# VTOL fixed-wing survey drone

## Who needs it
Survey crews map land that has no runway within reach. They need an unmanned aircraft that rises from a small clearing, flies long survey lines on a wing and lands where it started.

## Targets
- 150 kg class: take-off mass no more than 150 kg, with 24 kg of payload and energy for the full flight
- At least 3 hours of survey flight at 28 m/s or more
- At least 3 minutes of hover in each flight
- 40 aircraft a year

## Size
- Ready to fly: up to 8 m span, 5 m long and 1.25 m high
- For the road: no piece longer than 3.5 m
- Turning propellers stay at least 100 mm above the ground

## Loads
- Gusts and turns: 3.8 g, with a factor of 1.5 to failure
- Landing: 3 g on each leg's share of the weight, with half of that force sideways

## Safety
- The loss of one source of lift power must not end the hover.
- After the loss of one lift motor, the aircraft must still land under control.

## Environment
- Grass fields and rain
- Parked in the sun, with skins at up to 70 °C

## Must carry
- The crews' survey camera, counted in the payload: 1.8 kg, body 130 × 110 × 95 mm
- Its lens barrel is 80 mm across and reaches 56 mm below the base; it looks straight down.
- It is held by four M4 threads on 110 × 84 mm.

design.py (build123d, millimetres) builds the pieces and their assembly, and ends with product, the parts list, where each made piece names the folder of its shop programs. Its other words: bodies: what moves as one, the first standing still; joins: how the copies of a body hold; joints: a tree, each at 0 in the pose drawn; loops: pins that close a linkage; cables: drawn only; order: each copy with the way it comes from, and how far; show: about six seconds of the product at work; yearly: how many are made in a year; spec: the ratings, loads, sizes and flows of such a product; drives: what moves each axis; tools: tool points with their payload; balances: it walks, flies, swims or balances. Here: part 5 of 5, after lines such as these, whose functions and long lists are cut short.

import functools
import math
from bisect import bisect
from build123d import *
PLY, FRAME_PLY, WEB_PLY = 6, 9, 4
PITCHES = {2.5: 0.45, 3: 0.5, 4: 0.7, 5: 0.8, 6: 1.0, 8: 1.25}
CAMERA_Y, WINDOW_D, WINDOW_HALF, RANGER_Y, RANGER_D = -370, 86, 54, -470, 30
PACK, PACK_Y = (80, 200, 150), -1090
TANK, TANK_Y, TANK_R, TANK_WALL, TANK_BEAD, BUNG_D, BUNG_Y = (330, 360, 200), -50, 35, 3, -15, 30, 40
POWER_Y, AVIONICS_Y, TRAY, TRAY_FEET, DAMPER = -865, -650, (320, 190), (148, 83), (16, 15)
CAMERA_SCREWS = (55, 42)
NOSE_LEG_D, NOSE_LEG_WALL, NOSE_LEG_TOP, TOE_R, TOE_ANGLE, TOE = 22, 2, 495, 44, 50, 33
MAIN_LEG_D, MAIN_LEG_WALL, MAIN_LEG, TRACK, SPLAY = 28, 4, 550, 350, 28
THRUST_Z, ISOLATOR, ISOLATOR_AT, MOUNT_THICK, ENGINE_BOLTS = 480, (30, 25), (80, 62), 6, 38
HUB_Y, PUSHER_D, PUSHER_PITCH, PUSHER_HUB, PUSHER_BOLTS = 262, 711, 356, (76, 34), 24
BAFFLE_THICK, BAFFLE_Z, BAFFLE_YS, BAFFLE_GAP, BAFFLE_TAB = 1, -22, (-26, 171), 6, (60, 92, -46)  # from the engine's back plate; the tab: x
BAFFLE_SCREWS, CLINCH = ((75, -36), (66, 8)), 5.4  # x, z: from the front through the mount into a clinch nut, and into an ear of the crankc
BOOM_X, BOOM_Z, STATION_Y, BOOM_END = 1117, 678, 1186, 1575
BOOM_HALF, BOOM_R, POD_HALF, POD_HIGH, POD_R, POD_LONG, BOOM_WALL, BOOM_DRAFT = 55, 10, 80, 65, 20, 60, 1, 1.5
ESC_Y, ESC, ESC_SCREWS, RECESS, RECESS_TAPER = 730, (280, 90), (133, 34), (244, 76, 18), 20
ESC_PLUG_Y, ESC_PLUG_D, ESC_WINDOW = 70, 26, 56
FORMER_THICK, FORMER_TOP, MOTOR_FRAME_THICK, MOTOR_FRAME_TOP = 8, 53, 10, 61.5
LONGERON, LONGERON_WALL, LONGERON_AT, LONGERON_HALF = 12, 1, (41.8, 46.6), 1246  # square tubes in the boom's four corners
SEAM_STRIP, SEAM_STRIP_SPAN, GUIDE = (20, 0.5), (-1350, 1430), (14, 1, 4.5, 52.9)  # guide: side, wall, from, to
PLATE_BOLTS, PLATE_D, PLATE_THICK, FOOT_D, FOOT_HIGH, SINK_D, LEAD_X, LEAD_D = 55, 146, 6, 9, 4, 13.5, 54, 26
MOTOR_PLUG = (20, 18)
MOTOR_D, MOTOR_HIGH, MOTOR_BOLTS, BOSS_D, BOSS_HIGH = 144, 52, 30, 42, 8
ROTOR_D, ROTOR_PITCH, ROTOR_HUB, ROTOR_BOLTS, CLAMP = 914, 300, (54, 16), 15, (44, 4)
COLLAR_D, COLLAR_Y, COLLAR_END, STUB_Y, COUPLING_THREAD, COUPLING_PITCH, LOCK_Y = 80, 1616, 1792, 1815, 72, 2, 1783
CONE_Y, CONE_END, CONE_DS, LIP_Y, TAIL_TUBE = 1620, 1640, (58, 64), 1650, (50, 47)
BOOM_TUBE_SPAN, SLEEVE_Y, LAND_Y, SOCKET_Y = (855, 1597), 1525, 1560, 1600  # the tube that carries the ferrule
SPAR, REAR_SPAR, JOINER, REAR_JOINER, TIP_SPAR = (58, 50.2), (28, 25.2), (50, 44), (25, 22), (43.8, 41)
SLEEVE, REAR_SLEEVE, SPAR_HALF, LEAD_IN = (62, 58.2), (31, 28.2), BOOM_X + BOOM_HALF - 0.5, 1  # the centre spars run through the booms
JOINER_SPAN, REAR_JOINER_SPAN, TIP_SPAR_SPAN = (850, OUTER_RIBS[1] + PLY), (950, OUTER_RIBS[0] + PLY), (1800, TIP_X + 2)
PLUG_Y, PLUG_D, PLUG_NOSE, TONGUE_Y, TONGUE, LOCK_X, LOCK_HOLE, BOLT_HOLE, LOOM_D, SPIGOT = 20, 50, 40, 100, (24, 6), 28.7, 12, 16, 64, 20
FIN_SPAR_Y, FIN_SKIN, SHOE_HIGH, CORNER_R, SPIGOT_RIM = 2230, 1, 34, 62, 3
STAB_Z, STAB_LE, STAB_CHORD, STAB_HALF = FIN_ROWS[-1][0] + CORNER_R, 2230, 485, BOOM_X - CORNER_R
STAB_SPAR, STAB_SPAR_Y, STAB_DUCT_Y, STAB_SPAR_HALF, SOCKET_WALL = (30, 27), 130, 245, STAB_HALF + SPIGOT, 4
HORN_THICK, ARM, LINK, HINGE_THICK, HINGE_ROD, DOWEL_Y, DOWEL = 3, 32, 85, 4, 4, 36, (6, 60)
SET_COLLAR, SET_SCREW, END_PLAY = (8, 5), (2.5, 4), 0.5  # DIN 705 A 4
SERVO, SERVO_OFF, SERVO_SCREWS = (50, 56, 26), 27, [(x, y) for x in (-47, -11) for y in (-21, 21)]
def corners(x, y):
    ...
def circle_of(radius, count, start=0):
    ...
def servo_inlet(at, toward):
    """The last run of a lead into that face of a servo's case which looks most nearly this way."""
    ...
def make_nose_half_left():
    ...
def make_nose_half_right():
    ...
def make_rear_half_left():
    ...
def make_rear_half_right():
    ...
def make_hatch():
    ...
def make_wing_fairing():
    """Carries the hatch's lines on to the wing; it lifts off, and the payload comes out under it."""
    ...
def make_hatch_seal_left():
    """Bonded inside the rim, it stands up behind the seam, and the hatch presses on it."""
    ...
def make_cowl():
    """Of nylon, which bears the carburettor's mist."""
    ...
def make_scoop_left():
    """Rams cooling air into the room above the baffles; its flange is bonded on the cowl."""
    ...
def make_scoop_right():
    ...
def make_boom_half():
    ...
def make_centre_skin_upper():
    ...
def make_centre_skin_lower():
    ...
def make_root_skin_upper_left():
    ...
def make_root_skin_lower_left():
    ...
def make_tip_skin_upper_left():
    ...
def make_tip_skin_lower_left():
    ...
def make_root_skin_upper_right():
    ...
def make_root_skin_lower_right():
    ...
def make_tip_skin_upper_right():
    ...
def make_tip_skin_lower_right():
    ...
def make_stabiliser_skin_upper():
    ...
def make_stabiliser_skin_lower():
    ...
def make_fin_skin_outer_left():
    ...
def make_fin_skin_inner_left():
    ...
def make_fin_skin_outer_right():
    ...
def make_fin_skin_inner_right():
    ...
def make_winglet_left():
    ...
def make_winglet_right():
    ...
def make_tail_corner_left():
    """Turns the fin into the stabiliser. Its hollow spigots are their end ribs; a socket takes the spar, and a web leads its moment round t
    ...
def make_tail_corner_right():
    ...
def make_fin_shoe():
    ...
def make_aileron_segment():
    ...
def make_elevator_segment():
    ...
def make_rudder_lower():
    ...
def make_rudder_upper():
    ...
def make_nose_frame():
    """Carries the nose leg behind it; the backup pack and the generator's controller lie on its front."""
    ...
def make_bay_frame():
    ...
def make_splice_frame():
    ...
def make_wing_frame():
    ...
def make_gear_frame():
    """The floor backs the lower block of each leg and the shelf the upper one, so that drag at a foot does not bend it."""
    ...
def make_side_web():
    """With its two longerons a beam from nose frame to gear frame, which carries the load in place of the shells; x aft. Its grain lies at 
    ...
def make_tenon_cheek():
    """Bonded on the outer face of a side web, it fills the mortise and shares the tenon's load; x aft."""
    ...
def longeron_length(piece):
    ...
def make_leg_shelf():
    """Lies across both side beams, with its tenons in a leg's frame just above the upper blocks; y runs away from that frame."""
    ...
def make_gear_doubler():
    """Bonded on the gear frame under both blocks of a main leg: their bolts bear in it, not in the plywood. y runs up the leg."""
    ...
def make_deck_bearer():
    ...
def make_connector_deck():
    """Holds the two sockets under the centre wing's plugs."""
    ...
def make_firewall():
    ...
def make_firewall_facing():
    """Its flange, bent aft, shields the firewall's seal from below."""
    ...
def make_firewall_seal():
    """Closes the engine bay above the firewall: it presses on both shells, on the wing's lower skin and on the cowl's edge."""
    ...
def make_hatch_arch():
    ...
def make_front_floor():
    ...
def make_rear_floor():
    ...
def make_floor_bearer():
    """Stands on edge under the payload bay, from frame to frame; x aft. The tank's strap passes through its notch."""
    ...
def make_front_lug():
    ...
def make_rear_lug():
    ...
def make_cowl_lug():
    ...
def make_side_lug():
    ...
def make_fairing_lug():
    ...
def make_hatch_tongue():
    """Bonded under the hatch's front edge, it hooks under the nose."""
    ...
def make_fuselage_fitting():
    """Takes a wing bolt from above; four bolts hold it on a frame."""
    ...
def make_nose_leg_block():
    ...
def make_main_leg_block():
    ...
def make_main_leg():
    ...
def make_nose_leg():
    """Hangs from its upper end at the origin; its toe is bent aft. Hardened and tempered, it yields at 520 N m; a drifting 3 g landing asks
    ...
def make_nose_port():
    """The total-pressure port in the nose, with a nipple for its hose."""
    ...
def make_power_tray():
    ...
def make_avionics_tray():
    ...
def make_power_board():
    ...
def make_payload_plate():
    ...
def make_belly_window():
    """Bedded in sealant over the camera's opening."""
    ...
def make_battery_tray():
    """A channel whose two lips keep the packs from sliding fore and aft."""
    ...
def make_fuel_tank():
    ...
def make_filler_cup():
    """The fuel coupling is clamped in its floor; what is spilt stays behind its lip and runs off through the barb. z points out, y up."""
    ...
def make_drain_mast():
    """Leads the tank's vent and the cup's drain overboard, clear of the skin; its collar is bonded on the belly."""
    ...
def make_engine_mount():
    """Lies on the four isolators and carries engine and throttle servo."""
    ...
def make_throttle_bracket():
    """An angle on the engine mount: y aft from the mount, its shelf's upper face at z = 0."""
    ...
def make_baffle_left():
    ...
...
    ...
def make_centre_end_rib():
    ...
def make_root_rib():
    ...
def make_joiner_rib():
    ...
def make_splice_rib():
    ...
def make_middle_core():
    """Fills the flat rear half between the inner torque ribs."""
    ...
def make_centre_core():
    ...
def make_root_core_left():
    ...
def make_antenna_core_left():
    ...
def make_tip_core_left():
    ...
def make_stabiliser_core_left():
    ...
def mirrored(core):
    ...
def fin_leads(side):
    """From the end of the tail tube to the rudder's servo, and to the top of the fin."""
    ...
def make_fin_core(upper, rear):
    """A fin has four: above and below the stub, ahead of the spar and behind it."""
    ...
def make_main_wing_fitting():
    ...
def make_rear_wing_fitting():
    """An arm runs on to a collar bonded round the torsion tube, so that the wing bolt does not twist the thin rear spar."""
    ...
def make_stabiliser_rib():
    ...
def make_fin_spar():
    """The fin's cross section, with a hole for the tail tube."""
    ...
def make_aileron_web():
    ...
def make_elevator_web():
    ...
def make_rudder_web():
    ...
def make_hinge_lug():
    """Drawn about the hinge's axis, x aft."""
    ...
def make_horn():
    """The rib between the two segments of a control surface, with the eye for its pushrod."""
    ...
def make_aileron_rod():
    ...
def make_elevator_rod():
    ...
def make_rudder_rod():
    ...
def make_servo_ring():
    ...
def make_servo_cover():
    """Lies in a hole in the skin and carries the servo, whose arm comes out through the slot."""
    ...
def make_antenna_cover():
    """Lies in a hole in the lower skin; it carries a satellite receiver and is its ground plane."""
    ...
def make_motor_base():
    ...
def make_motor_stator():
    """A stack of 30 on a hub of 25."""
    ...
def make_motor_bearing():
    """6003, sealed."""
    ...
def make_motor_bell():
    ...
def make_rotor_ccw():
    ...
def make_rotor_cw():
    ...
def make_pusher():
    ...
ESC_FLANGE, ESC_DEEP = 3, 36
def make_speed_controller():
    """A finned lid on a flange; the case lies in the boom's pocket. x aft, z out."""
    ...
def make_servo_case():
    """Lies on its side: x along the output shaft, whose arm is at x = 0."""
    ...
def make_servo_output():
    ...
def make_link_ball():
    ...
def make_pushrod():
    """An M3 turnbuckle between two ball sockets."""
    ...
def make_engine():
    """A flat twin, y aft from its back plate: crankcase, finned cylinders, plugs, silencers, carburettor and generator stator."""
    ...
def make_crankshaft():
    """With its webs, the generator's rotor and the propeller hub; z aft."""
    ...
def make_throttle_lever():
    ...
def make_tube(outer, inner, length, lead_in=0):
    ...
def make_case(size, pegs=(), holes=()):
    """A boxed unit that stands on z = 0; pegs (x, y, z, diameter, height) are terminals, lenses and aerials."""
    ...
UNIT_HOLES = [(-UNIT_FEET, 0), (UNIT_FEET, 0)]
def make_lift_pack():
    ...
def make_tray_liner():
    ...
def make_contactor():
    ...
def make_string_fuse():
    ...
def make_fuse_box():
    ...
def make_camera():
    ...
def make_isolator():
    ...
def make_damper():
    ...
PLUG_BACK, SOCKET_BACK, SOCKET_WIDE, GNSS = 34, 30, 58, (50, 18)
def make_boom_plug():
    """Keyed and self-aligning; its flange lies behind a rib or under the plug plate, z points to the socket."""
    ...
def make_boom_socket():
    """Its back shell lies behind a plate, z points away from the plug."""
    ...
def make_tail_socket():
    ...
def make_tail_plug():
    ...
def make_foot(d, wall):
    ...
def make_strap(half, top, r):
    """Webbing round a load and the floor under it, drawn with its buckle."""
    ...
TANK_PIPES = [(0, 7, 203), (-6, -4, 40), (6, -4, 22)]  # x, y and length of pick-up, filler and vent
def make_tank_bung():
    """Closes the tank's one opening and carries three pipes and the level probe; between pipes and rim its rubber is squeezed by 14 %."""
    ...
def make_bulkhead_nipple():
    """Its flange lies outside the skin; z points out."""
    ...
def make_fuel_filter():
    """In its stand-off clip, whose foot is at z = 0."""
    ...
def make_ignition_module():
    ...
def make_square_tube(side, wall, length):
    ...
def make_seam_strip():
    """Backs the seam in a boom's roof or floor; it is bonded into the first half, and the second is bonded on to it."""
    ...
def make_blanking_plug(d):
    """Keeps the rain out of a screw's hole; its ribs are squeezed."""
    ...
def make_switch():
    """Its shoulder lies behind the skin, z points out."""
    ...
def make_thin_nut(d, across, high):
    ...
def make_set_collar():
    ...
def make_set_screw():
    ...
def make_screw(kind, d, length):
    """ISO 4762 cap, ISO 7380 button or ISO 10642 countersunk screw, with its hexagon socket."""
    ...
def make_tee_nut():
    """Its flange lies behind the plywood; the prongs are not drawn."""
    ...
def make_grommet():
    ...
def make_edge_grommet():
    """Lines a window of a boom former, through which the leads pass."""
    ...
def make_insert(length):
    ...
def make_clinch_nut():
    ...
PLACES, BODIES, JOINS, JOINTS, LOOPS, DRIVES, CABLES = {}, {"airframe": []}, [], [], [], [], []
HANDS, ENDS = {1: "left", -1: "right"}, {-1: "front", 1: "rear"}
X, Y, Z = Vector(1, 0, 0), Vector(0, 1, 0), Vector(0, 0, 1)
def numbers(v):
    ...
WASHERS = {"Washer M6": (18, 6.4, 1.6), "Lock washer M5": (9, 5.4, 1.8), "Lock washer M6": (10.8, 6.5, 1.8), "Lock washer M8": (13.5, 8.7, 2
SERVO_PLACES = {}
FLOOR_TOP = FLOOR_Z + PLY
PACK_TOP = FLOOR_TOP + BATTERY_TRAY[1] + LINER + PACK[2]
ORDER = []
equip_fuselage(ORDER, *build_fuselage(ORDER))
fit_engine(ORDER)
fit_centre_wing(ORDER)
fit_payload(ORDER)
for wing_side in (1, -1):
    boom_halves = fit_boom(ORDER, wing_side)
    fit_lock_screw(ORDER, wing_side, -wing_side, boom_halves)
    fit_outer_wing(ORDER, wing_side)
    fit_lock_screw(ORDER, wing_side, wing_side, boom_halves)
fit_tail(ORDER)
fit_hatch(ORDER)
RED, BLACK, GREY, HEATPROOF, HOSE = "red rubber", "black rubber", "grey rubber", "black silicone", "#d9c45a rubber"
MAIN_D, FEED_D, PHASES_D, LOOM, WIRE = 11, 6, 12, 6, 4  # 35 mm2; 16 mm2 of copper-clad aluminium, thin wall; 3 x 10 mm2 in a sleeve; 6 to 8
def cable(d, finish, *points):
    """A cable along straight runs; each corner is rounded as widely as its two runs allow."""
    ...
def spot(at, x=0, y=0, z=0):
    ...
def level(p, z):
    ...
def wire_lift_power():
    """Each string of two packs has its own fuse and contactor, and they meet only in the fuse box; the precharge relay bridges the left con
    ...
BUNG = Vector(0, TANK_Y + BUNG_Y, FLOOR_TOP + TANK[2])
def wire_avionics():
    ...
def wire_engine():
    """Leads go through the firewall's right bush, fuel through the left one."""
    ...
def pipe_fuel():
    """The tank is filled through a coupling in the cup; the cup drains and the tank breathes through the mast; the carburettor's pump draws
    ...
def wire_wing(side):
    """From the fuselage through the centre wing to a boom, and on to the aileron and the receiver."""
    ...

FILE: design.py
def wire_boom(side):
    """To the four drives and the tail. Each lead crosses the back of its controller to the far plug, and has slack enough to come out with it."""
    at, socket, plug_x = Pos(side * BOOM_X, 0, BOOM_Z), BOOM_INSIDE / 2 - PLY - SOCKET_BACK, BOOM_HALF - ESC_DEEP + 8
    near, far, window = ESC_Y - ESC_PLUG_Y, ESC_Y + ESC_PLUG_Y, 36
    cable(LOOM, GREY, spot(at, -socket, PLUG_Y), spot(at, socket, PLUG_Y))
    for fore in (-1, 1):
        y0, (over, clear) = PLUG_Y + fore * SOCKET_WIDE / 2, ((-62, -160) if fore < 0 else (82, 200))
        for up in (1, -1):
            z0, z = (-up * 14, -up * window) if fore < 0 else (-14 - 7 * up, -27 - 6 * up)  # aft they pass under the lock bar, clear of its screws
            for d, finish, off in ((FEED_D, RED, -5.5), (FEED_D, BLACK, 1), (3, GREY, 6)):
                x, lane, end = -side * (socket + 12 + off), up * 18 - side * off, up * plug_x - side * off
                cable(d, finish, *(spot(at, *p) for p in ((x, y0, z0), (x, y0 + fore * 12, z0), (x, over, z), (x, clear, z), (lane, fore * 430, -up * window), (lane, fore * (near - 40), -up * window),
                                                          (end, fore * (near + 40), -up * 20), (end, fore * (far - 50), 0), (end, fore * (far - ESC_PLUG_D / 2), 0))))
            top = MOTOR_FRAME_TOP + FOOT_HIGH + PLATE_THICK - MOTOR_PLUG[1]
            run = ((plug_x, near + ESC_PLUG_D / 2, 0), (plug_x, near + 45, 0), (24, far - 35, 24), (20, far + 35, window), (20, 900, window), (39, 1000, 10), (39, BAY[1] - 6, -12),
                   (LEAD_X, STATION_Y, -20), (LEAD_X, STATION_Y, top))
            cable(PHASES_D, BLACK, *(spot(at, up * x, fore * y, up * z) for x, y, z in run))
    x, y0 = -side * (socket + 24.5), PLUG_Y + SOCKET_WIDE / 2
    cable(LOOM, GREY, *(spot(at, *p) for p in ((x, y0, 22), (x, 210, 22), (0, 330, 22), (0, 480, 0), (0, SOCKET_Y, 0))))
    rudder, elevator = ([p + X * side * BOOM_X for p in (Vector(0, CONE_Y + 14, lead[0].Z), *lead)] for lead in fin_leads(side))
    cable(WIRE, GREY, *rudder)
    inlet = servo_inlet(SERVO_PLACES[f"{HANDS[side]} elevator"], -Y)
    cable(WIRE, GREY, *elevator, level(elevator[-1], STAB_Z), (inlet[0].X + side * 60, elevator[-1].Y, STAB_Z), *inlet)


wire_lift_power()
wire_avionics()
wire_engine()
pipe_fuel()
for wing_side in (1, -1):
    wire_wing(wing_side)
    wire_boom(wing_side)


def copies(piece, shape):
    return [at * shape for at in PLACES[piece]]


if __name__ == "__main__":
    assembly = Compound(children=[
        *copies("Splice frame", make_splice_frame()),  # Splice frame
        *copies("Front floor", make_front_floor()),  # Front floor
        *copies("Rear floor", make_rear_floor()),  # Rear floor
        *copies("Bay frame", make_bay_frame()),  # Bay frame
        *copies("Nose frame", make_nose_frame()),  # Nose frame
        *copies("Wing frame", make_wing_frame()),  # Wing frame
        *copies("Gear frame", make_gear_frame()),  # Gear frame
        *copies("Side web", make_side_web()),  # Side web
        *copies("Tenon cheek", make_tenon_cheek()),  # Tenon cheek
        *copies("Leg shelf", make_leg_shelf()),  # Leg shelf
        *copies("Floor bearer", make_floor_bearer()),  # Floor bearer
        *copies("Tee nut", make_tee_nut()),  # Tee nut
        *copies("Fuselage fitting", make_fuselage_fitting()),  # Fuselage fitting
        *copies("Washer M6", make_tube(*WASHERS["Washer M6"])),  # Washer M6
        *copies("Lock washer M5", make_tube(*WASHERS["Lock washer M5"])),  # Lock washer M5
        *copies("Lock washer M6", make_tube(*WASHERS["Lock washer M6"])),  # Lock washer M6
        *copies("Lock washer M8", make_tube(*WASHERS["Lock washer M8"])),  # Lock washer M8
        *copies("Cap screw M6x25", make_screw("cap", 6, 25)),  # Cap screw M6x25
        *copies("Nose leg block", make_nose_leg_block()),  # Nose leg block
        *copies("Main leg block", make_main_leg_block()),  # Main leg block
        *copies("Nose half left", make_nose_half_left()),  # Nose half left
        *copies("Rear half left", make_rear_half_left()),  # Rear half left
        *copies("Firewall", make_firewall()),  # Firewall
        *copies("Firewall facing", make_firewall_facing()),  # Firewall facing
        *copies("Ignition module", make_ignition_module()),  # Ignition module
        *copies("Fuel filter", make_fuel_filter()),  # Fuel filter
        *copies("Grommet", make_grommet()),  # Grommet
        *copies("Nose half right", make_nose_half_right()),  # Nose half right
        *copies("Rear half right", make_rear_half_right()),  # Rear half right
        *copies("Nose port", make_nose_port()),  # Nose port
        *copies("Belly window", make_belly_window()),  # Belly window
        *copies("Front lug", make_front_lug()),  # Front lug
        *copies("Insert M4x8", make_insert(8)),  # Insert M4x8
        *copies("Rear lug", make_rear_lug()),  # Rear lug
        *copies("Nose leg", make_nose_leg()),  # Nose leg
        *copies("Cap screw M6x55", make_screw("cap", 6, 55)),  # Cap screw M6x55
        *copies("Nose foot", make_foot(NOSE_LEG_D, NOSE_LEG_WALL)),  # Nose foot
        *copies("Main leg", make_main_leg()),  # Main leg
        *copies("Main foot", make_foot(MAIN_LEG_D, MAIN_LEG_WALL)),  # Main foot
        *copies("Safety switch", make_switch()),  # Safety switch
        *copies("Switch nut", make_thin_nut(6, 10, 3.2)),  # Switch nut
        *copies("Fuel coupling", make_bulkhead_nipple()),  # Fuel coupling
        *copies("Nipple nut", make_thin_nut(8, 13, 4)),  # Nipple nut
        *copies("Fuel tank", make_fuel_tank()),  # Fuel tank
        *copies("Filler cup", make_filler_cup()),  # Filler cup
        *copies("Drain mast", make_drain_mast()),  # Drain mast
        *copies("Tank bung", make_tank_bung()),  # Tank bung
        *copies("Tank strap", make_strap(TANK[0] / 2, FLOOR_TOP + TANK[2], TANK_R)),  # Tank strap
        *copies("Backup pack", make_case((150, 48, 46))),  # Backup pack
        *copies("Generator unit", make_case((120, 60, 34))),  # Generator unit
        *copies("Wing connector", make_boom_socket()),  # Wing connector
        *copies("Payload plate", make_payload_plate()),  # Payload plate
        *copies("Camera", make_camera()),  # Camera
        *copies("Button screw M4x8", make_screw("button", 4, 8)),  # Button screw M4x8
        *copies("Height sensor", make_case((44, 40, 28), [(0, 0, -40, 22, 40)])),  # Height sensor
        *copies("Battery tray", make_battery_tray()),  # Battery tray
        *copies("Tray liner", make_tray_liner()),  # Tray liner
        *copies("Lift pack", make_lift_pack()),  # Lift pack
        *copies("Pack strap", make_strap(2 * PACK[0], PACK_TOP, 0)),  # Pack strap
        *copies("Damper", make_damper()),  # Damper
        *copies("Power tray", make_power_tray()),  # Power tray
        *copies("Contactor", make_contactor()),  # Contactor
        *copies("String fuse", make_string_fuse()),  # String fuse
        *copies("Button screw M4x10", make_screw("button", 4, 10)),  # Button screw M4x10
        *copies("Precharge relay", make_case((64, 18, 16))),  # Precharge relay
        *copies("Avionics tray", make_avionics_tray()),  # Avionics tray
        *copies("Standoff", make_tube(4.2, 3, 8)),  # Standoff
        *copies("Power board", make_power_board()),  # Power board
        *copies("Button screw M3x6", make_screw("button", 3, 6)),  # Button screw M3x6
        *copies("Autopilot", make_case((95, 50, 30))),  # Autopilot
        *copies("Radio", make_case((90, 60, 20), [(-30, -20, 20, 9, 130), (30, -20, 20, 9, 130)])),  # Radio
        *copies("Airspeed sensor", make_case((26, 22, 12))),  # Airspeed sensor
        *copies("GNSS antenna", make_tube(GNSS[0], 0, GNSS[1])),  # GNSS antenna
        *copies("Engine mount", make_engine_mount()),  # Engine mount
        *copies("Isolator", make_isolator()),  # Isolator
        *copies("Cap screw M6x14", make_screw("cap", 6, 14)),  # Cap screw M6x14
        *copies("Throttle bracket", make_throttle_bracket()),  # Throttle bracket
        *copies("Servo case", make_servo_case()),  # Servo case
        *copies("Servo output", make_servo_output()),  # Servo output
        *copies("Engine", make_engine()),  # Engine
        *copies("Crankshaft", make_crankshaft()),  # Crankshaft
        *copies("Throttle lever", make_throttle_lever()),  # Throttle lever
        *copies("Cap screw M8x20", make_screw("cap", 8, 20)),  # Cap screw M8x20
        *copies("Link ball", make_link_ball()),  # Link ball
        *copies("Pushrod", make_pushrod()),  # Pushrod
        *copies("Button screw M3x12", make_screw("button", 3, 12)),  # Button screw M3x12
        *copies("Cap screw M6x20", make_screw("cap", 6, 20)),  # Cap screw M6x20
        *copies("Cowl", make_cowl()),  # Cowl
        *copies("Pusher", make_pusher()),  # Pusher
        *copies("Pusher plate", make_pusher_plate()),  # Pusher plate
        *copies("Cap screw M6x50", make_screw("cap", 6, 50)),  # Cap screw M6x50
        *copies("Centre spar", make_tube(*SPAR, 2 * SPAR_HALF, LEAD_IN)),  # Centre spar
        *copies("Centre rear spar", make_tube(*REAR_SPAR, 2 * SPAR_HALF, LEAD_IN)),  # Centre rear spar
        *copies("Torque rib", make_torque_rib()),  # Torque rib
        *copies("Main wing fitting", make_main_wing_fitting()),  # Main wing fitting
        *copies("Rear wing fitting", make_rear_wing_fitting()),  # Rear wing fitting
        *copies("Centre end rib", make_centre_end_rib()),  # Centre end rib
        *copies("Lock tongue", make_lock_tongue()),  # Lock tongue
        *copies("Boom plug", make_boom_plug()),  # Boom plug
        *copies("Centre skin lower", make_centre_skin_lower()),  # Centre skin lower
        *copies("Centre skin upper", make_centre_skin_upper()),  # Centre skin upper
        *copies("Wing fairing", make_wing_fairing()),  # Wing fairing
        *copies("Cap screw M8x55", make_screw("cap", 8, 55)),  # Cap screw M8x55
        *copies("Boom half", make_boom_half()),  # Boom half
        *copies("Boom side plate", make_boom_side_plate()),  # Boom side plate
        *copies("Bay plate", make_bay_plate()),  # Bay plate
        *copies("Main sleeve", make_tube(*SLEEVE, BOOM_INSIDE)),  # Main sleeve
        *copies("Rear sleeve", make_tube(*REAR_SLEEVE, BOOM_INSIDE)),  # Rear sleeve
        *copies("Lock bar", make_lock_bar()),  # Lock bar
        *copies("Boom socket", make_boom_socket()),  # Boom socket
        *copies("Longeron", make_square_tube(LONGERON, LONGERON_WALL, 2 * LONGERON_HALF)),  # Longeron
        *copies("Sill longeron", make_square_tube(LONGERON, LONGERON_WALL, longeron_length("Sill longeron"))),  # Sill longeron
        *copies("Keel longeron", make_square_tube(LONGERON, LONGERON_WALL, longeron_length("Keel longeron"))),  # Keel longeron
        *copies("Boom former", make_boom_former()),  # Boom former
        *copies("Motor frame", make_motor_frame()),  # Motor frame
        *copies("Edge grommet", make_edge_grommet()),  # Edge grommet
        *copies("Boom tube", make_tube(*TAIL_TUBE, BOOM_TUBE_SPAN[1] - BOOM_TUBE_SPAN[0])),  # Boom tube
        *copies("Boom ferrule", make_boom_ferrule()),  # Boom ferrule
        *copies("Tail socket", make_tail_socket()),  # Tail socket
        *copies("Speed controller", make_speed_controller()),  # Speed controller
        *copies("Button screw M4x12", make_screw("button", 4, 12)),  # Button screw M4x12
        *copies("Motor plate", make_motor_plate()),  # Motor plate
        *copies("Motor stator", make_motor_stator()),  # Motor stator
        *copies("Motor bell", make_motor_bell()),  # Motor bell
        *copies("Motor base", make_motor_base()),  # Motor base
        *copies("Motor bearing", make_motor_bearing()),  # Motor bearing
        *copies("Countersunk screw M6x14", make_screw("countersunk", 6, 14)),  # Countersunk screw M6x14
        *copies("Cap screw M5x25", make_screw("cap", 5, 25)),  # Cap screw M5x25
        *copies("Rotor CCW", make_rotor_ccw()),  # Rotor CCW
        *copies("Rotor clamp", make_rotor_clamp()),  # Rotor clamp
        *copies("Button screw M5x30", make_screw("button", 5, 30)),  # Button screw M5x30
        *copies("Rotor CW", make_rotor_cw()),  # Rotor CW
        *copies("Root rib", make_root_rib()),  # Root rib
        *copies("Joiner", make_tube(*JOINER, JOINER_SPAN[1] - JOINER_SPAN[0], LEAD_IN)),  # Joiner
        *copies("Rear joiner", make_tube(*REAR_JOINER, REAR_JOINER_SPAN[1] - REAR_JOINER_SPAN[0], LEAD_IN)),  # Rear joiner
        *copies("Joiner rib", make_joiner_rib()),  # Joiner rib
        *copies("Splice rib", make_splice_rib()),  # Splice rib
        *copies("Tip spar", make_tube(*TIP_SPAR, TIP_SPAR_SPAN[1] - TIP_SPAR_SPAN[0])),  # Tip spar
        *copies("Root skin lower left", make_root_skin_lower_left()),  # Root skin lower left
        *copies("Tip skin lower left", make_tip_skin_lower_left()),  # Tip skin lower left
        *copies("Aileron web", make_aileron_web()),  # Aileron web
        *copies("Hinge lug", make_hinge_lug()),  # Hinge lug
        *copies("Servo ring", make_servo_ring()),  # Servo ring
        *copies("Root skin upper left", make_root_skin_upper_left()),  # Root skin upper left
        *copies("Tip skin upper left", make_tip_skin_upper_left()),  # Tip skin upper left
        *copies("Horn", make_horn()),  # Horn
        *copies("Dowel", make_tube(*(DOWEL[0], 4), DOWEL[1])),  # Dowel
        *copies("Aileron segment", make_aileron_segment()),  # Aileron segment
        *copies("Aileron rod", make_aileron_rod()),  # Aileron rod
        *copies("Servo cover", make_servo_cover()),  # Servo cover
        *copies("Winglet left", make_winglet_left()),  # Winglet left
        *copies("Root skin lower right", make_root_skin_lower_right()),  # Root skin lower right
        *copies("Tip skin lower right", make_tip_skin_lower_right()),  # Tip skin lower right
        *copies("Root skin upper right", make_root_skin_upper_right()),  # Root skin upper right
        *copies("Tip skin upper right", make_tip_skin_upper_right()),  # Tip skin upper right
        *copies("Winglet right", make_winglet_right()),  # Winglet right
        *copies("Stabiliser spar", make_tube(*STAB_SPAR, 2 * STAB_SPAR_HALF, LEAD_IN / 2)),  # Stabiliser spar
        *copies("Stabiliser rib", make_stabiliser_rib()),  # Stabiliser rib
        *copies("Elevator web", make_elevator_web()),  # Elevator web
        *copies("Stabiliser skin lower", make_stabiliser_skin_lower()),  # Stabiliser skin lower
        *copies("Stabiliser skin upper", make_stabiliser_skin_upper()),  # Stabiliser skin upper
        *copies("Elevator segment", make_elevator_segment()),  # Elevator segment
        *copies("Elevator rod", make_elevator_rod()),  # Elevator rod
        *copies("Tail tube", make_tube(*TAIL_TUBE, FIN_SPAR_Y + 4 - CONE_Y)),  # Tail tube
        *copies("Stub ring", make_stub_ring()),  # Stub ring
        *copies("Tail collar", make_tail_collar()),  # Tail collar
        *copies("Tail cone", make_tail_cone()),  # Tail cone

        *copies("Tail plug", make_tail_plug()),  # Tail plug
        *copies("Fin spar", make_fin_spar()),  # Fin spar
        *copies("Fin skin inner left", make_fin_skin_inner_left()),  # Fin skin inner left
        *copies("Rudder web", make_rudder_web()),  # Rudder web
        *copies("Fin skin outer left", make_fin_skin_outer_left()),  # Fin skin outer left
        *copies("Fin shoe", make_fin_shoe()),  # Fin shoe
        *copies("Rudder upper", make_rudder_upper()),  # Rudder upper
        *copies("Rudder lower", make_rudder_lower()),  # Rudder lower
        *copies("Rudder rod", make_rudder_rod()),  # Rudder rod
        *copies("Tail corner left", make_tail_corner_left()),  # Tail corner left
        *copies("Fin skin inner right", make_fin_skin_inner_right()),  # Fin skin inner right
        *copies("Fin skin outer right", make_fin_skin_outer_right()),  # Fin skin outer right
        *copies("Tail corner right", make_tail_corner_right()),  # Tail corner right
        *copies("Hatch", make_hatch()),  # Hatch
        *copies("Hatch arch", make_hatch_arch()),  # Hatch arch
        *copies("Diaphragm", make_diaphragm()),  # Diaphragm
        *copies("Plug plate", make_plug_plate()),  # Plug plate
        *copies("Plug bearer", make_plug_bearer()),  # Plug bearer
        *copies("Antenna cover", make_antenna_cover()),  # Antenna cover
        *copies("Torsion tube", make_torsion_tube()),  # Torsion tube
        *copies("Middle core", make_middle_core()),  # Middle core
        *copies("Centre core", make_centre_core()),  # Centre core
        *copies("Root core left", make_root_core_left()),  # Root core left
        *copies("Root core right", mirrored(make_root_core_left())),  # Root core right
        *copies("Antenna core left", make_antenna_core_left()),  # Antenna core left
        *copies("Antenna core right", mirrored(make_antenna_core_left())),  # Antenna core right
        *copies("Tip core left", make_tip_core_left()),  # Tip core left
        *copies("Tip core right", mirrored(make_tip_core_left())),  # Tip core right
        *copies("Stabiliser core left", make_stabiliser_core_left()),  # Stabiliser core left
        *copies("Stabiliser core right", mirrored(make_stabiliser_core_left())),  # Stabiliser core right
        *copies("Fin core lower front", make_fin_core(0, 0)),  # Fin core lower front
        *copies("Fin core lower rear", make_fin_core(0, 1)),  # Fin core lower rear
        *copies("Fin core upper front", make_fin_core(1, 0)),  # Fin core upper front
        *copies("Fin core upper rear", make_fin_core(1, 1)),  # Fin core upper rear
        *copies("Side liner front", make_side_liner(-1)),  # Side liner front
        *copies("Roof liner front", make_roof_liner(-1)),  # Roof liner front
        *copies("Side liner rear", make_side_liner(1)),  # Side liner rear
        *copies("Roof liner rear", make_roof_liner(1)),  # Roof liner rear
        *copies("Middle liner", make_middle_liner()),  # Middle liner
        *copies("Controller liner", make_controller_liner()),  # Controller liner
        *copies("Pod liner", make_pod_liner()),  # Pod liner
        *copies("Screw guide", make_square_tube(*GUIDE[:2], GUIDE[3] - GUIDE[2])),  # Screw guide
        *copies("Seam strip", make_seam_strip()),  # Seam strip
        *copies("Lock hole plug", make_blanking_plug(LOCK_HOLE)),  # Lock hole plug
        *copies("Bolt hole plug", make_blanking_plug(BOLT_HOLE)),  # Bolt hole plug
        *copies("Set collar", make_set_collar()),  # Set collar
        *copies("Button screw M6x8", make_screw("button", 6, 8)),  # Button screw M6x8
        *copies("Deck bearer", make_deck_bearer()),  # Deck bearer
        *copies("Connector deck", make_connector_deck()),  # Connector deck
        *copies("Gear doubler", make_gear_doubler()),  # Gear doubler
        *copies("Cowl lug", make_cowl_lug()),  # Cowl lug
        *copies("Fairing lug", make_fairing_lug()),  # Fairing lug
        *copies("Hatch tongue", make_hatch_tongue()),  # Hatch tongue
        *copies("Scoop left", make_scoop_left()),  # Scoop left
        *copies("Scoop right", make_scoop_right()),  # Scoop right
        *copies("Baffle left", make_baffle_left()),  # Baffle left
        *copies("Baffle right", make_baffle_right()),  # Baffle right
        *copies("Hatch seal left", make_hatch_seal_left()),  # Hatch seal left
        *copies("Hatch seal right", mirrored(make_hatch_seal_left())),  # Hatch seal right
        *copies("Firewall seal", make_firewall_seal()),  # Firewall seal
        *copies("Mount seal", make_mount_seal()),  # Mount seal
        *copies("Baffle seal left", make_baffle_seal_left()),  # Baffle seal left
        *copies("Baffle seal right", mirrored(make_baffle_seal_left())),  # Baffle seal right
        *copies("Static port", make_bulkhead_nipple()),  # Static port
        *copies("Fuse box", make_fuse_box()),  # Fuse box
        *copies("Side lug", make_side_lug()),  # Side lug
        *copies("Set screw M2.5x4", make_set_screw()),  # Set screw M2.5x4
        *copies("Clinch nut", make_clinch_nut()),  # Clinch nut
    ])

PAINT, LEG_PAINT = "#b3cadc paint", "#3a6796 paint"
ALU, ALU_7075, ALU_SHEET = "aluminium 6061-T6", "aluminium 7075-T6", "aluminium 5052-H32"
MOTOR_UNIT = "brushless outrunner lift motor 144 x 52, stator 122 x 30, 24S, 65 Kv, 5.2 kW continuous, 8 kW peak, with locking plug"
SERVO_UNIT = "sealed dual-CAN servo 24 V with steel gears 300:1 and arm, 5 N m rated, 8 N m peak"
ENGINE_UNIT = "two-stroke petrol motor, flat twin 222 cm3, 16.2 kW, with carburettor, silencers and starter-generator"
CONTACTS = "8 x 150 A and 6 signal contacts, renewable from the front"
LINK_UNIT = "ball-link pushrod M3 x 85"


def made(name, material, finish, **more):
    return {"folder": name.lower().replace(" ", "_"), "material": material, "finish": finish, **more}


def unit(name, finish, grams, **more):
    return {"bought": name, "finish": finish, "grams": grams, **more}


def carbon(size, length):
    return unit(f"roll-wrapped carbon fibre tube {size[0]} x {size[1]}, {length:.0f} long", "#1b1b1d plastic", round(math.pi / 4 * (size[0] ** 2 - size[1] ** 2) * length * 0.00155))


def square_carbon(length):
    return unit(f"square carbon fibre tube {LONGERON} x {LONGERON} x {LONGERON_WALL}, {length} long", "#1b1b1d plastic", round(length * 0.067))


def core(name, grams):
    return unit(f"XPS board, 30 kg/m3, cut to section with a hot wire: {name}", "#b5cfe0 plastic", grams, material="foam")


def inside(d, places, depth):
    return [{"male": False, "d": d, "pitch": PITCHES[d], "from": numbers(p), "to": numbers(Vector(p) + depth)} for p in places]


ROTORS = [joint["name"] for joint in JOINTS if joint["name"].endswith("rotor")]


def rotors(turns):
    return {name: 360 * turns for name in ROTORS}


def controls(roll, pitch, yaw):
    return {"left aileron": roll, "right aileron": -roll, "left elevator": pitch, "right elevator": pitch, "left rudder": yaw, "right rudder": -yaw}


product = {
    "name": "VTOL fixed-wing survey drone, 150 kg class",
    "yearly": 40,
    "pieces": {
        "Splice frame": made("Splice frame", "plywood", "plywood"),
        "Front floor": made("Front floor", "plywood", "plywood"),
        "Rear floor": made("Rear floor", "plywood", "plywood"),
        "Bay frame": made("Bay frame", "plywood", "plywood"),
        "Nose frame": made("Nose frame", "plywood", "plywood"),
        "Wing frame": made("Wing frame", "plywood", "plywood"),
        "Gear frame": made("Gear frame", "plywood", "plywood"),
        "Side web": made("Side web", "plywood", "plywood"),
        "Tenon cheek": made("Tenon cheek", "plywood", "plywood"),
        "Leg shelf": made("Leg shelf", "plywood", "plywood"),
        "Floor bearer": made("Floor bearer", "plywood", "plywood"),
        "Fuselage fitting": made("Fuselage fitting", ALU, "aluminium"),
        "Nose leg block": made("Nose leg block", ALU, "aluminium"),
        "Main leg block": made("Main leg block", ALU, "aluminium"),
        "Nose half left": made("Nose half left", "PC", PAINT),
        "Rear half left": made("Rear half left", "PC", PAINT),
        "Firewall": made("Firewall", "plywood", "plywood"),
        "Firewall facing": made("Firewall facing", "stainless steel 304", "stainless steel"),
        "Nose half right": made("Nose half right", "PC", PAINT),
        "Rear half right": made("Rear half right", "PC", PAINT),
        "Nose port": made("Nose port", ALU, "black paint"),
        "Belly window": made("Belly window", "acrylic", "clear"),
        "Front lug": made("Front lug", "PA12", "grey plastic"),
        "Rear lug": made("Rear lug", "PA12", "grey plastic"),
        "Nose leg": made("Nose leg", "alloy steel 42CrMo4", LEG_PAINT),
        "Main leg": made("Main leg", ALU_7075, LEG_PAINT),
        "Fuel tank": made("Fuel tank", "HDPE", "white plastic"),
        "Filler cup": made("Filler cup", "PA12", PAINT),
        "Drain mast": made("Drain mast", "PA12", PAINT),
        "Payload plate": made("Payload plate", ALU, "aluminium"),
        "Battery tray": made("Battery tray", ALU_SHEET, "aluminium"),
        "Power tray": made("Power tray", "phenolic laminate", "#7d8a55 plastic"),
        "Avionics tray": made("Avionics tray", ALU_SHEET, "aluminium"),
        "Power board": made("Power board", "FR4", "green plastic"),
        "Engine mount": made("Engine mount", ALU, "aluminium"),
        "Throttle bracket": made("Throttle bracket", ALU_SHEET, "aluminium"),
        "Cowl": made("Cowl", "PA12", PAINT),
        "Pusher plate": made("Pusher plate", ALU, "#1f2a3a paint"),
        "Torque rib": made("Torque rib", "plywood", "plywood"),
        "Main wing fitting": made("Main wing fitting", ALU, "aluminium"),
        "Rear wing fitting": made("Rear wing fitting", ALU, "aluminium"),
        "Centre end rib": made("Centre end rib", "plywood", "plywood"),
        "Lock tongue": made("Lock tongue", ALU_7075, "aluminium"),
        "Centre skin lower": made("Centre skin lower", "PC", PAINT),
        "Centre skin upper": made("Centre skin upper", "PC", PAINT),
        "Wing fairing": made("Wing fairing", "PA12", PAINT),
        "Boom half": made("Boom half", "PC", PAINT),
        "Boom side plate": made("Boom side plate", "plywood", "plywood"),
        "Bay plate": made("Bay plate", "plywood", "plywood"),
        "Lock bar": made("Lock bar", ALU, "aluminium"),
        "Boom former": made("Boom former", ALU, "aluminium"),
        "Motor frame": made("Motor frame", ALU, "aluminium"),
        "Boom ferrule": made("Boom ferrule", ALU_7075, "aluminium", threads=[{"male": True, "d": COUPLING_THREAD, "pitch": COUPLING_PITCH, "from": [0, 0, COLLAR_Y + 3], "to": [0, 0, CONE_END]},
                             *(inside(d, [at], Vector(along).normalized() * depth)[0] for at, along, d, depth in ferrule_taps())]),
        "Motor plate": made("Motor plate", ALU, "#1f2a3a paint"),
        "Rotor clamp": made("Rotor clamp", ALU, "#1f2a3a paint"),
        "Root rib": made("Root rib", "plywood", "plywood"),
        "Joiner rib": made("Joiner rib", "plywood", "plywood"),
        "Splice rib": made("Splice rib", "plywood", "plywood"),
        "Root skin lower left": made("Root skin lower left", "PC", PAINT),
        "Tip skin lower left": made("Tip skin lower left", "PC", PAINT),
        "Aileron web": made("Aileron web", "plywood", "plywood"),
        "Hinge lug": made("Hinge lug", "phenolic laminate", "#7d8a55 plastic"),
        "Servo ring": made("Servo ring", ALU, "aluminium"),
        "Root skin upper left": made("Root skin upper left", "PC", PAINT),
        "Tip skin upper left": made("Tip skin upper left", "PC", PAINT),
        "Horn": made("Horn", ALU, "aluminium"),
        "Aileron segment": made("Aileron segment", "PA12", PAINT),
        "Aileron rod": made("Aileron rod", ALU_7075, "aluminium"),
        "Servo cover": made("Servo cover", ALU_SHEET, PAINT),
        "Winglet left": made("Winglet left", "PA12", PAINT),
        "Root skin lower right": made("Root skin lower right", "PC", PAINT),
        "Tip skin lower right": made("Tip skin lower right", "PC", PAINT),
        "Root skin upper right": made("Root skin upper right", "PC", PAINT),
        "Tip skin upper right": made("Tip skin upper right", "PC", PAINT),
        "Winglet right": made("Winglet right", "PA12", PAINT),
        "Stabiliser rib": made("Stabiliser rib", "plywood", "plywood"),
        "Elevator web": made("Elevator web", "plywood", "plywood"),
        "Stabiliser skin lower": made("Stabiliser skin lower", "PC", PAINT),
        "Stabiliser skin upper": made("Stabiliser skin upper", "PC", PAINT),
        "Elevator segment": made("Elevator segment", "PA12", PAINT),
        "Elevator rod": made("Elevator rod", ALU_7075, "aluminium"),
        "Stub ring": made("Stub ring", ALU_7075, "#13246b paint"),
        "Tail collar": made("Tail collar", ALU_7075, "#13246b paint", threads=[{"male": False, "d": COUPLING_THREAD, "pitch": COUPLING_PITCH, "from": [0, 0, COLLAR_Y], "to": [0, 0, LIP_Y - 7]}]),
        "Tail cone": made("Tail cone", ALU_7075, "aluminium"),
        "Fin spar": made("Fin spar", "plywood", "plywood"),
        "Fin skin inner left": made("Fin skin inner left", "PC", PAINT),
        "Rudder web": made("Rudder web", "plywood", "plywood"),
        "Fin skin outer left": made("Fin skin outer left", "PC", PAINT),
        "Fin shoe": made("Fin shoe", "PA12", PAINT),
        "Rudder upper": made("Rudder upper", "PA12", PAINT),
        "Rudder lower": made("Rudder lower", "PA12", PAINT),
        "Rudder rod": made("Rudder rod", ALU_7075, "aluminium"),
        "Tail corner left": made("Tail corner left", "PA12", PAINT),
        "Fin skin inner right": made("Fin skin inner right", "PC", PAINT),
        "Fin skin outer right": made("Fin skin outer right", "PC", PAINT),
        "Tail corner right": made("Tail corner right", "PA12", PAINT),
        "Hatch": made("Hatch", "PC", PAINT),
        "Hatch arch": made("Hatch arch", "plywood", "plywood"),
        "Diaphragm": made("Diaphragm", "plywood", "plywood"),
        "Plug plate": made("Plug plate", "plywood", "plywood"),
        "Plug bearer": made("Plug bearer", "plywood", "plywood"),
        "Antenna cover": made("Antenna cover", ALU_SHEET, PAINT),
        "Deck bearer": made("Deck bearer", "plywood", "plywood"),
        "Connector deck": made("Connector deck", "plywood", "plywood"),
        "Gear doubler": made("Gear doubler", ALU_7075, "aluminium"),
        "Cowl lug": made("Cowl lug", "PA12", "grey plastic"),
        "Fairing lug": made("Fairing lug", "PA12", "grey plastic"),
        "Hatch tongue": made("Hatch tongue", "PA12", "grey plastic"),
        "Scoop left": made("Scoop left", "PA12", PAINT),
        "Scoop right": made("Scoop right", "PA12", PAINT),
        "Baffle left": made("Baffle left", ALU_SHEET, "aluminium"),
        "Baffle right": made("Baffle right", ALU_SHEET, "aluminium"),
        "Side lug": made("Side lug", "PA12", "grey plastic"),
        "Tee nut": unit("pronged tee nut M4, barrel 5.5 x 6", "zinc steel", 2, threads=inside(4, [(0, 0, 1)], -Z * (PLY + 0.8))),
        "Washer M6": unit("large washer 6.4 x 18, ISO 7093", "zinc steel", 2.8),
        "Lock washer M5": unit("wedge-lock washer pair M5, DIN 25201-4", "zinc steel", 0.5),
        "Lock washer M6": unit("wedge-lock washer pair M6, DIN 25201-4", "zinc steel", 0.7),
        "Lock washer M8": unit("wedge-lock washer pair M8, DIN 25201-4", "zinc steel", 1.5),
        "Cap screw M6x25": {"bought": "ISO4762 M6x25"},
        "Ignition module": unit("twin CDI ignition module 8.4 V", "aluminium", 190),
        "Fuel filter": unit("in-line petrol filter 40 micron, in its clip", "#d9a441 plastic", 35),
        "Grommet": unit("silicone cable bush 26", "black rubber", 4, material="silicone"),
        "Insert M4x8": {"bought": "INSERT M4x8"},
        "Cap screw M6x55": {"bought": "ISO4762 M6x55"},
        "Nose foot": unit("domed rubber tube plug 22", "#1c3a66 rubber", 9, material="rubber"),
        "Main foot": unit("domed rubber tube plug 28", "#1c3a66 rubber", 15, material="rubber"),
        "Safety switch": unit("locking toggle switch SPST 28 V 5 A, bush M6", "steel", 9, threads=[{**inside(6, [(0, 0, 0)], Z * 8)[0], "male": True}]),
        "Switch nut": unit("thin nut M6, ISO 4035", "steel", 1.4, threads=inside(6, [(0, 0, 0)], Z * 3.2)),
        "Fuel coupling": unit("self-closing bulkhead fuel coupling M8", "aluminium", 8, threads=[{**inside(8, [(0, 0, 0)], -Z * 9)[0], "male": True}]),
        "Nipple nut": unit("thin nut M8, ISO 4035", "steel", 3, threads=inside(8, [(0, 0, 0)], Z * 4)),
        "Tank bung": unit("tank bung 30, NBR, with pick-up, filler, vent and level probe", "black rubber", 50, material="rubber NBR"),
        "Tank strap": unit("cam buckle strap 25 x 1200", "black fabric", 55, material="fabric"),
        "Backup pack": unit("Li-ion pack 6S 22.2 V 5 Ah with protection board, thermistor and on/off input", "#24468c plastic", 720),
        "Generator unit": unit("starter-generator controller, 26 V 500 W output, with 6S charger limited to 2.5 A and starter enable input", "black paint", 380),
        "Wing connector": unit(f"keyed blind-mate socket 50 with angled back shell, {CONTACTS}", "black plastic", 130),
        "Camera": unit("survey camera 100 MP, 24 V 15 W", "black paint", 1800, threads=inside(4, [(x, y, 0) for x, y in corners(*CAMERA_SCREWS)], Z * 8)),
        "Button screw M4x8": {"bought": "ISO7380 M4x8"},
        "Height sensor": unit("laser altimeter 5 V, 100 m", "black plastic", 60),
        "Tray liner": unit("self-adhesive EPDM sheet 2 mm, 320 x 275", "black rubber", 200, material="rubber EPDM"),
        "Lift pack": unit("LiPo pack 12S 44.4 V 17 Ah 30C with protection board, thermistor and two keyed, touch-proof plugs", "#30343a plastic", 4750),
        "Pack strap": unit("cam buckle strap 25 x 1200", "black fabric", 55, material="fabric"),
        "Damper": unit("rubber bobbin 16 x 15, M4 stud and M4 hole", "black rubber", 9, threads=[*inside(4, [(0, 0, DAMPER[1])], -Z * 8), {**inside(4, [(0, 0, 0)], -Z * 5)[0], "male": True}]),
        "Contactor": unit("DC contactor 500 A 200 V, coil 24 V with economiser, terminal covers", "black plastic", 430, threads=inside(4, [(x, y, 0) for x, y in UNIT_HOLES], Z * 8)),
        "String fuse": unit("fuse 500 A 125 V in a covered holder with Hall current sensor", "#8a1f1f plastic", 190, threads=inside(4, [(x, y, 0) for x, y in UNIT_HOLES], Z * 8)),
        "Button screw M4x10": {"bought": "ISO7380 M4x10"},
        "Precharge relay": unit("precharge relay 24 V with 5 A fuse, self-limiting PTC resistor 47 ohm and voltage sensor", "#c9a227 paint", 55),
        "Standoff": {"bought": "STANDOFF M3x8"},
        "Button screw M3x6": {"bought": "ISO7380 M3x6"},
        "Autopilot": unit("autopilot with two 5 V inputs, two current inputs, triple IMU, ported barometer and three CAN buses", "#d8691c plastic", 110),
        "Radio": unit("data link radio 24 V 10 W with two aerials and a kill output", "black paint", 180),
        "Airspeed sensor": unit("differential pressure sensor 5 V, CAN, with static manifold", "black plastic", 12),
        "GNSS antenna": unit("RTK GNSS receiver with antenna and compass, moving baseline, 24 V, dual CAN", "white plastic", 48),
        "Isolator": unit("rubber bobbin 30 x 25, two M6 holes", "black rubber", 45, threads=inside(6, [(0, 0, 0)], Z * 10) + inside(6, [(0, 0, ISOLATOR[1])], -Z * 10)),
        "Cap screw M6x14": {"bought": "ISO4762 M6x14"},
        "Servo case": unit(SERVO_UNIT, "#26282c paint", 175, threads=inside(3, [(x, y, -SERVO[2] / 2) for x, y in SERVO_SCREWS], Z * 7)),
        "Servo output": unit(SERVO_UNIT, "aluminium", 15, threads=inside(3, [(HORN_THICK / 2, 0, -ARM)], -X * HORN_THICK)),
        "Engine": unit(ENGINE_UNIT, "aluminium", 5900, threads=inside(8, [(x, 0, z) for x, z in corners(ENGINE_BOLTS, ENGINE_BOLTS)], Y * 16)
                       + inside(4, [(s * BAFFLE_SCREWS[1][0], BAFFLE_YS[1], BAFFLE_SCREWS[1][1]) for s in (1, -1)], -Y * 8)),
        "Crankshaft": unit(ENGINE_UNIT, "blackened steel", 1900, threads=inside(6, [(x, y, HUB_Y) for x, y in circle_of(PUSHER_BOLTS, 6)], -Z * 15)),
        "Throttle lever": unit(ENGINE_UNIT, "brass", 15, threads=inside(3, [(HORN_THICK / 2, 0, ARM)], -X * HORN_THICK)),
        "Cap screw M8x20": {"bought": "ISO4762 M8x20"},
        "Link ball": unit(LINK_UNIT, "brass", 1.2),
        "Pushrod": unit(LINK_UNIT, "stainless steel", 7),
        "Button screw M3x12": {"bought": "ISO7380 M3x12"},
        "Cap screw M6x20": {"bought": "ISO4762 M6x20"},
        "Pusher": unit("carbon pusher propeller 28 x 14", "#46525e plastic", 300),
        "Cap screw M6x50": {"bought": "ISO4762 M6x50"},
        "Centre spar": carbon(SPAR, 2 * SPAR_HALF),
        "Centre rear spar": carbon(REAR_SPAR, 2 * SPAR_HALF),
        "Boom plug": unit(f"keyed blind-mate plug 50, {CONTACTS}", "black plastic", 120),
        "Cap screw M8x55": {"bought": "ISO4762 M8x55"},
        "Main sleeve": carbon(SLEEVE, BOOM_INSIDE),
        "Rear sleeve": carbon(REAR_SLEEVE, BOOM_INSIDE),
        "Boom socket": unit(f"keyed blind-mate socket 50 with distribution back shell, {CONTACTS}", "black plastic", 140),
        "Longeron": square_carbon(2 * LONGERON_HALF),
        "Sill longeron": square_carbon(longeron_length("Sill longeron")),
        "Keel longeron": square_carbon(longeron_length("Keel longeron")),
        "Edge grommet": unit("adhesive-lined edge grommet strip for 8 mm, cut to length", "black rubber", 2, material="rubber"),
        "Boom tube": carbon(TAIL_TUBE, BOOM_TUBE_SPAN[1] - BOOM_TUBE_SPAN[0]),
        "Tail socket": unit("keyed blind-mate socket 22, 8 pins, in a flange", "black plastic", 35),
        "Speed controller": unit("speed controller 24S 150 A, sealed, with heat sink, dual CAN and two locking plugs", "#2b3a4c paint", 650),
        "Button screw M4x12": {"bought": "ISO7380 M4x12"},
        "Motor stator": unit(MOTOR_UNIT, "copper", 1000),
        "Motor bell": unit(MOTOR_UNIT, "#1f2a3a paint", 620, threads=inside(5, [(x, y, MOTOR_HIGH + BOSS_HIGH) for x, y in circle_of(ROTOR_BOLTS, 4, 45)], -Z * 13)),
        "Motor base": unit(MOTOR_UNIT, "#1f2a3a paint", 260, threads=inside(6, [(x, y, 0) for x, y in circle_of(MOTOR_BOLTS, 4, 45)], Z * 11)),
        "Motor bearing": unit(MOTOR_UNIT, "steel", 40),
        "Countersunk screw M6x14": {"bought": "ISO10642 M6x14"},
        "Cap screw M5x25": {"bought": "ISO4762 M5x25"},
        "Rotor CCW": unit("carbon propeller 36 x 11.8, anticlockwise", "#566878 plastic", 240),
        "Button screw M5x30": {"bought": "ISO7380 M5x30"},
        "Rotor CW": unit("carbon propeller 36 x 11.8, clockwise", "#566878 plastic", 240),
        "Joiner": carbon(JOINER, JOINER_SPAN[1] - JOINER_SPAN[0]),
        "Rear joiner": carbon(REAR_JOINER, REAR_JOINER_SPAN[1] - REAR_JOINER_SPAN[0]),
        "Tip spar": carbon(TIP_SPAR, TIP_SPAR_SPAN[1] - TIP_SPAR_SPAN[0]),
        "Dowel": carbon((DOWEL[0], 4), DOWEL[1]),
        "Stabiliser spar": carbon(STAB_SPAR, 2 * STAB_SPAR_HALF),
        "Tail tube": carbon(TAIL_TUBE, FIN_SPAR_Y + 4 - CONE_Y),
        "Tail plug": unit("keyed blind-mate plug 22, 8 pins, in a flange, with the terminators of both buses", "black plastic", 25),
        "Torsion tube": unit("rectangular carbon fibre tube 120 x 60 x 1.5, wound at 45 degrees, 856 long", "#1b1b1d plastic", 693),
        "Middle core": core("middle of the wing", 43),
        "Centre core": core("centre wing", 325),
        "Root core left": core("left root bay", 103),
        "Root core right": core("right root bay", 103),
        "Antenna core left": core("left antenna bay", 102),
        "Antenna core right": core("right antenna bay", 102),
        "Tip core left": core("left aileron bay", 252),
        "Tip core right": core("right aileron bay", 252),
        "Stabiliser core left": core("left stabiliser", 172),
        "Stabiliser core right": core("right stabiliser", 172),
        "Fin core lower front": core("fin, lower front", 34),
        "Fin core lower rear": core("fin, lower rear", 23),
        "Fin core upper front": core("fin, upper front", 21),
        "Fin core upper rear": core("fin, upper rear", 23),
        "Side liner front": core("side of a boom's front bay", 6),
        "Roof liner front": core("roof of a boom's front bay", 4),
        "Side liner rear": core("side of a boom's rear bay", 6),
        "Roof liner rear": core("roof of a boom's rear bay", 4),
        "Middle liner": made("Middle liner", "foam", "#b5cfe0 plastic"),
        "Controller liner": made("Controller liner", "foam", "#b5cfe0 plastic"),
        "Pod liner": made("Pod liner", "foam", "#b5cfe0 plastic"),
        "Screw guide": unit("square carbon fibre tube 14 x 14 x 1, 48 long", "#1b1b1d plastic", 4),
        "Seam strip": unit("PC strip 20 x 0.5, 2780 long", "white plastic", 33),
        "Lock hole plug": unit("EPDM blanking plug for a 12 hole", "#b3cadc rubber", 1, material="rubber EPDM"),
        "Bolt hole plug": unit("EPDM blanking plug for a 16 hole", "#b3cadc rubber", 2, material="rubber EPDM"),
        "Set collar": unit("set collar DIN 705 A 4, stainless", "stainless steel", 1.4, threads=inside(SET_SCREW[0], [(0, -SET_COLLAR[0] / 2, SET_COLLAR[1] / 2)], Y * (SET_COLLAR[0] - HINGE_ROD) / 2)),
        "Button screw M6x8": {"bought": "ISO7380 M6x8"},
        "Hatch seal left": unit("self-adhesive EPDM strip 16 x 2, left rim", "black rubber", 42, material="rubber EPDM"),
        "Hatch seal right": unit("self-adhesive EPDM strip 16 x 2, right rim", "black rubber", 42, material="rubber EPDM"),
        "Firewall seal": unit("self-adhesive fire-rated silicone sponge, 35 thick, cut to shape; fitted, it is squeezed to 24", "#b5472a rubber", 90, material="foam"),
        "Mount seal": unit("self-adhesive fire-rated silicone sponge, 12 thick, cut 9 deeper than its gap of 25; fitted, it is squeezed by a quarter", "#b5472a rubber", 25, material="foam"),
        "Baffle seal left": unit("baffle seal of fluorosilicone on glass cloth, 1.5 thick, cut to shape; its lip curls up against the cowl, left", "black rubber", 16, material="silicone"),
        "Baffle seal right": unit("baffle seal of fluorosilicone on glass cloth, 1.5 thick, cut to shape; its lip curls up against the cowl, right", "black rubber", 16, material="silicone"),
        "Static port": unit("bulkhead static port M8", PAINT, 4, threads=[{**inside(8, [(0, 0, 0)], -Z * 9)[0], "male": True}]),
        "Fuse box": unit("covered fuse box, 8 x 125 A 125 V with minus bar, two inlets and four keyed outlets", "black plastic", 600, threads=inside(4, [(x, y, 0) for x, y in UNIT_HOLES], Z * 8)),
        "Set screw M2.5x4": {"bought": "ISO4026 M2.5x4"},
        "Clinch nut": {"bought": "CLINCH M4"},
    },
    "bodies": BODIES,
    "joins": JOINS,
    "joints": JOINTS,
    "loops": LOOPS,
    # A servo's ratings stand at its surface, which the pushrod moves 1:1; the throttle's range is the carburettor's, from idle to full
    "drives": DRIVES,
    "tools": [{"on": "Payload plate-1", "at": [0, CAMERA_Y, FLOOR_TOP], "payload_kg": 24}],
    "balances": True,
    # Rail            Source                                   Feeds
    # 89 V, 420 A     two strings of two packs; 1020 A for     35 mm2 through each string's 500 A fuse and contactor to the fuse box; either string alone bears the hover, at 26C of its 30C
    #                 seconds                                  each drive has its own 125 A fuse, twisted pair and pair of 150 A contacts: 52 A in hover, 106 A peak (72 A, 116 A in the phases)
    # 25 V, 2 x 10 A  generator and 6S pack, each by a diode   left and right: aileron, rudder, elevator (5 A rated, 8.4 A peak) and a satellite receiver; a fuse for each side
    # 25 V, 2 x 4 A   those two rails, ahead of their fuses    left and right: a 5 A fuse, a lift switch, a contactor's coil (3.8 A to pull in, 0.15 A to hold) and a transistor
    # 25 V, 3 A       both sources, by fuse and diode          a fuse each: camera, radio, throttle servo, three converters
    # 8.4 V, 1 A      its own converter                        ignition module, which reads the engine's Hall pickup; starter enable
    # 5 V, 2 x 1.5 A  a converter each                         each feeds the autopilot by its own plug; it reads both currents, voltage and fuel; airspeed and height sensor
    # The generator unit starts the engine from the 6S pack and charges it, through leads of their own; the master switch turns the pack off, and with it everything.
    # Two CAN buses run in line from the left tail plug through both booms and the board to the right one, and are terminated there; each reaches all controllers and servos.
    # A third runs from the generator unit past the two sensors to the throttle servo. The servos hold their own position sensors, the motors run sensorless.
    # Each lift switch lies in series with one coil, and both off cut the drives; the autopilot precharges, then closes each contactor by a line of its own; they stay in for 3 s without it.
    # Ignition and starter need the ignition switch and the autopilot's run line; the radio's kill line cuts them without the autopilot.
    # A loom is drawn as one cable, and the plugs at its ends are part of the unit that they go into
    "cables": CABLES,
    "order": ORDER,
    "show": [{"move": controls(20, -25, 25), "seconds": 0.7},
             {"move": {**controls(0, 0, 0), **rotors(1)}, "seconds": 0.8},
             {"move": rotors(5), "seconds": 1.5, "steady": True},
             {"move": {**rotors(7), "pusher": 1080, "throttle": 40, **controls(0, 12, 0)}, "seconds": 1.2, "steady": True},
             {"move": {"pusher": 2160, **controls(-20, 25, -25)}, "seconds": 1, "steady": True},
             {"move": {"pusher": 3240, "throttle": 0, **controls(0, 0, 0)}, "seconds": 1, "steady": True}],
    # In sheet and plywood it weighs 118 kg and 7 kg of cables, and takes off at 162 kg with 15 kg of fuel and 24 kg of payload, the camera included.
    "spec": {"grams": 110000, "size": [7000, 4370, 1090], "volts": 89,
             "loads": [{"on": "Motor bell-1", "newtons": 400, "way": [0, 0, 1]}, {"on": "Engine-1", "newtons": 450, "way": [0, -1, 0]}],  # full thrust of a rotor and of the pusher
             "flows": [{"of": "petrol", "bar": 0.05, "bore": 3, "in": [0, TANK_Y, FLOOR_TOP + 40], "out": numbers(BUNG + Vector(*TANK_PIPES[0][:2], 11))}]},
}
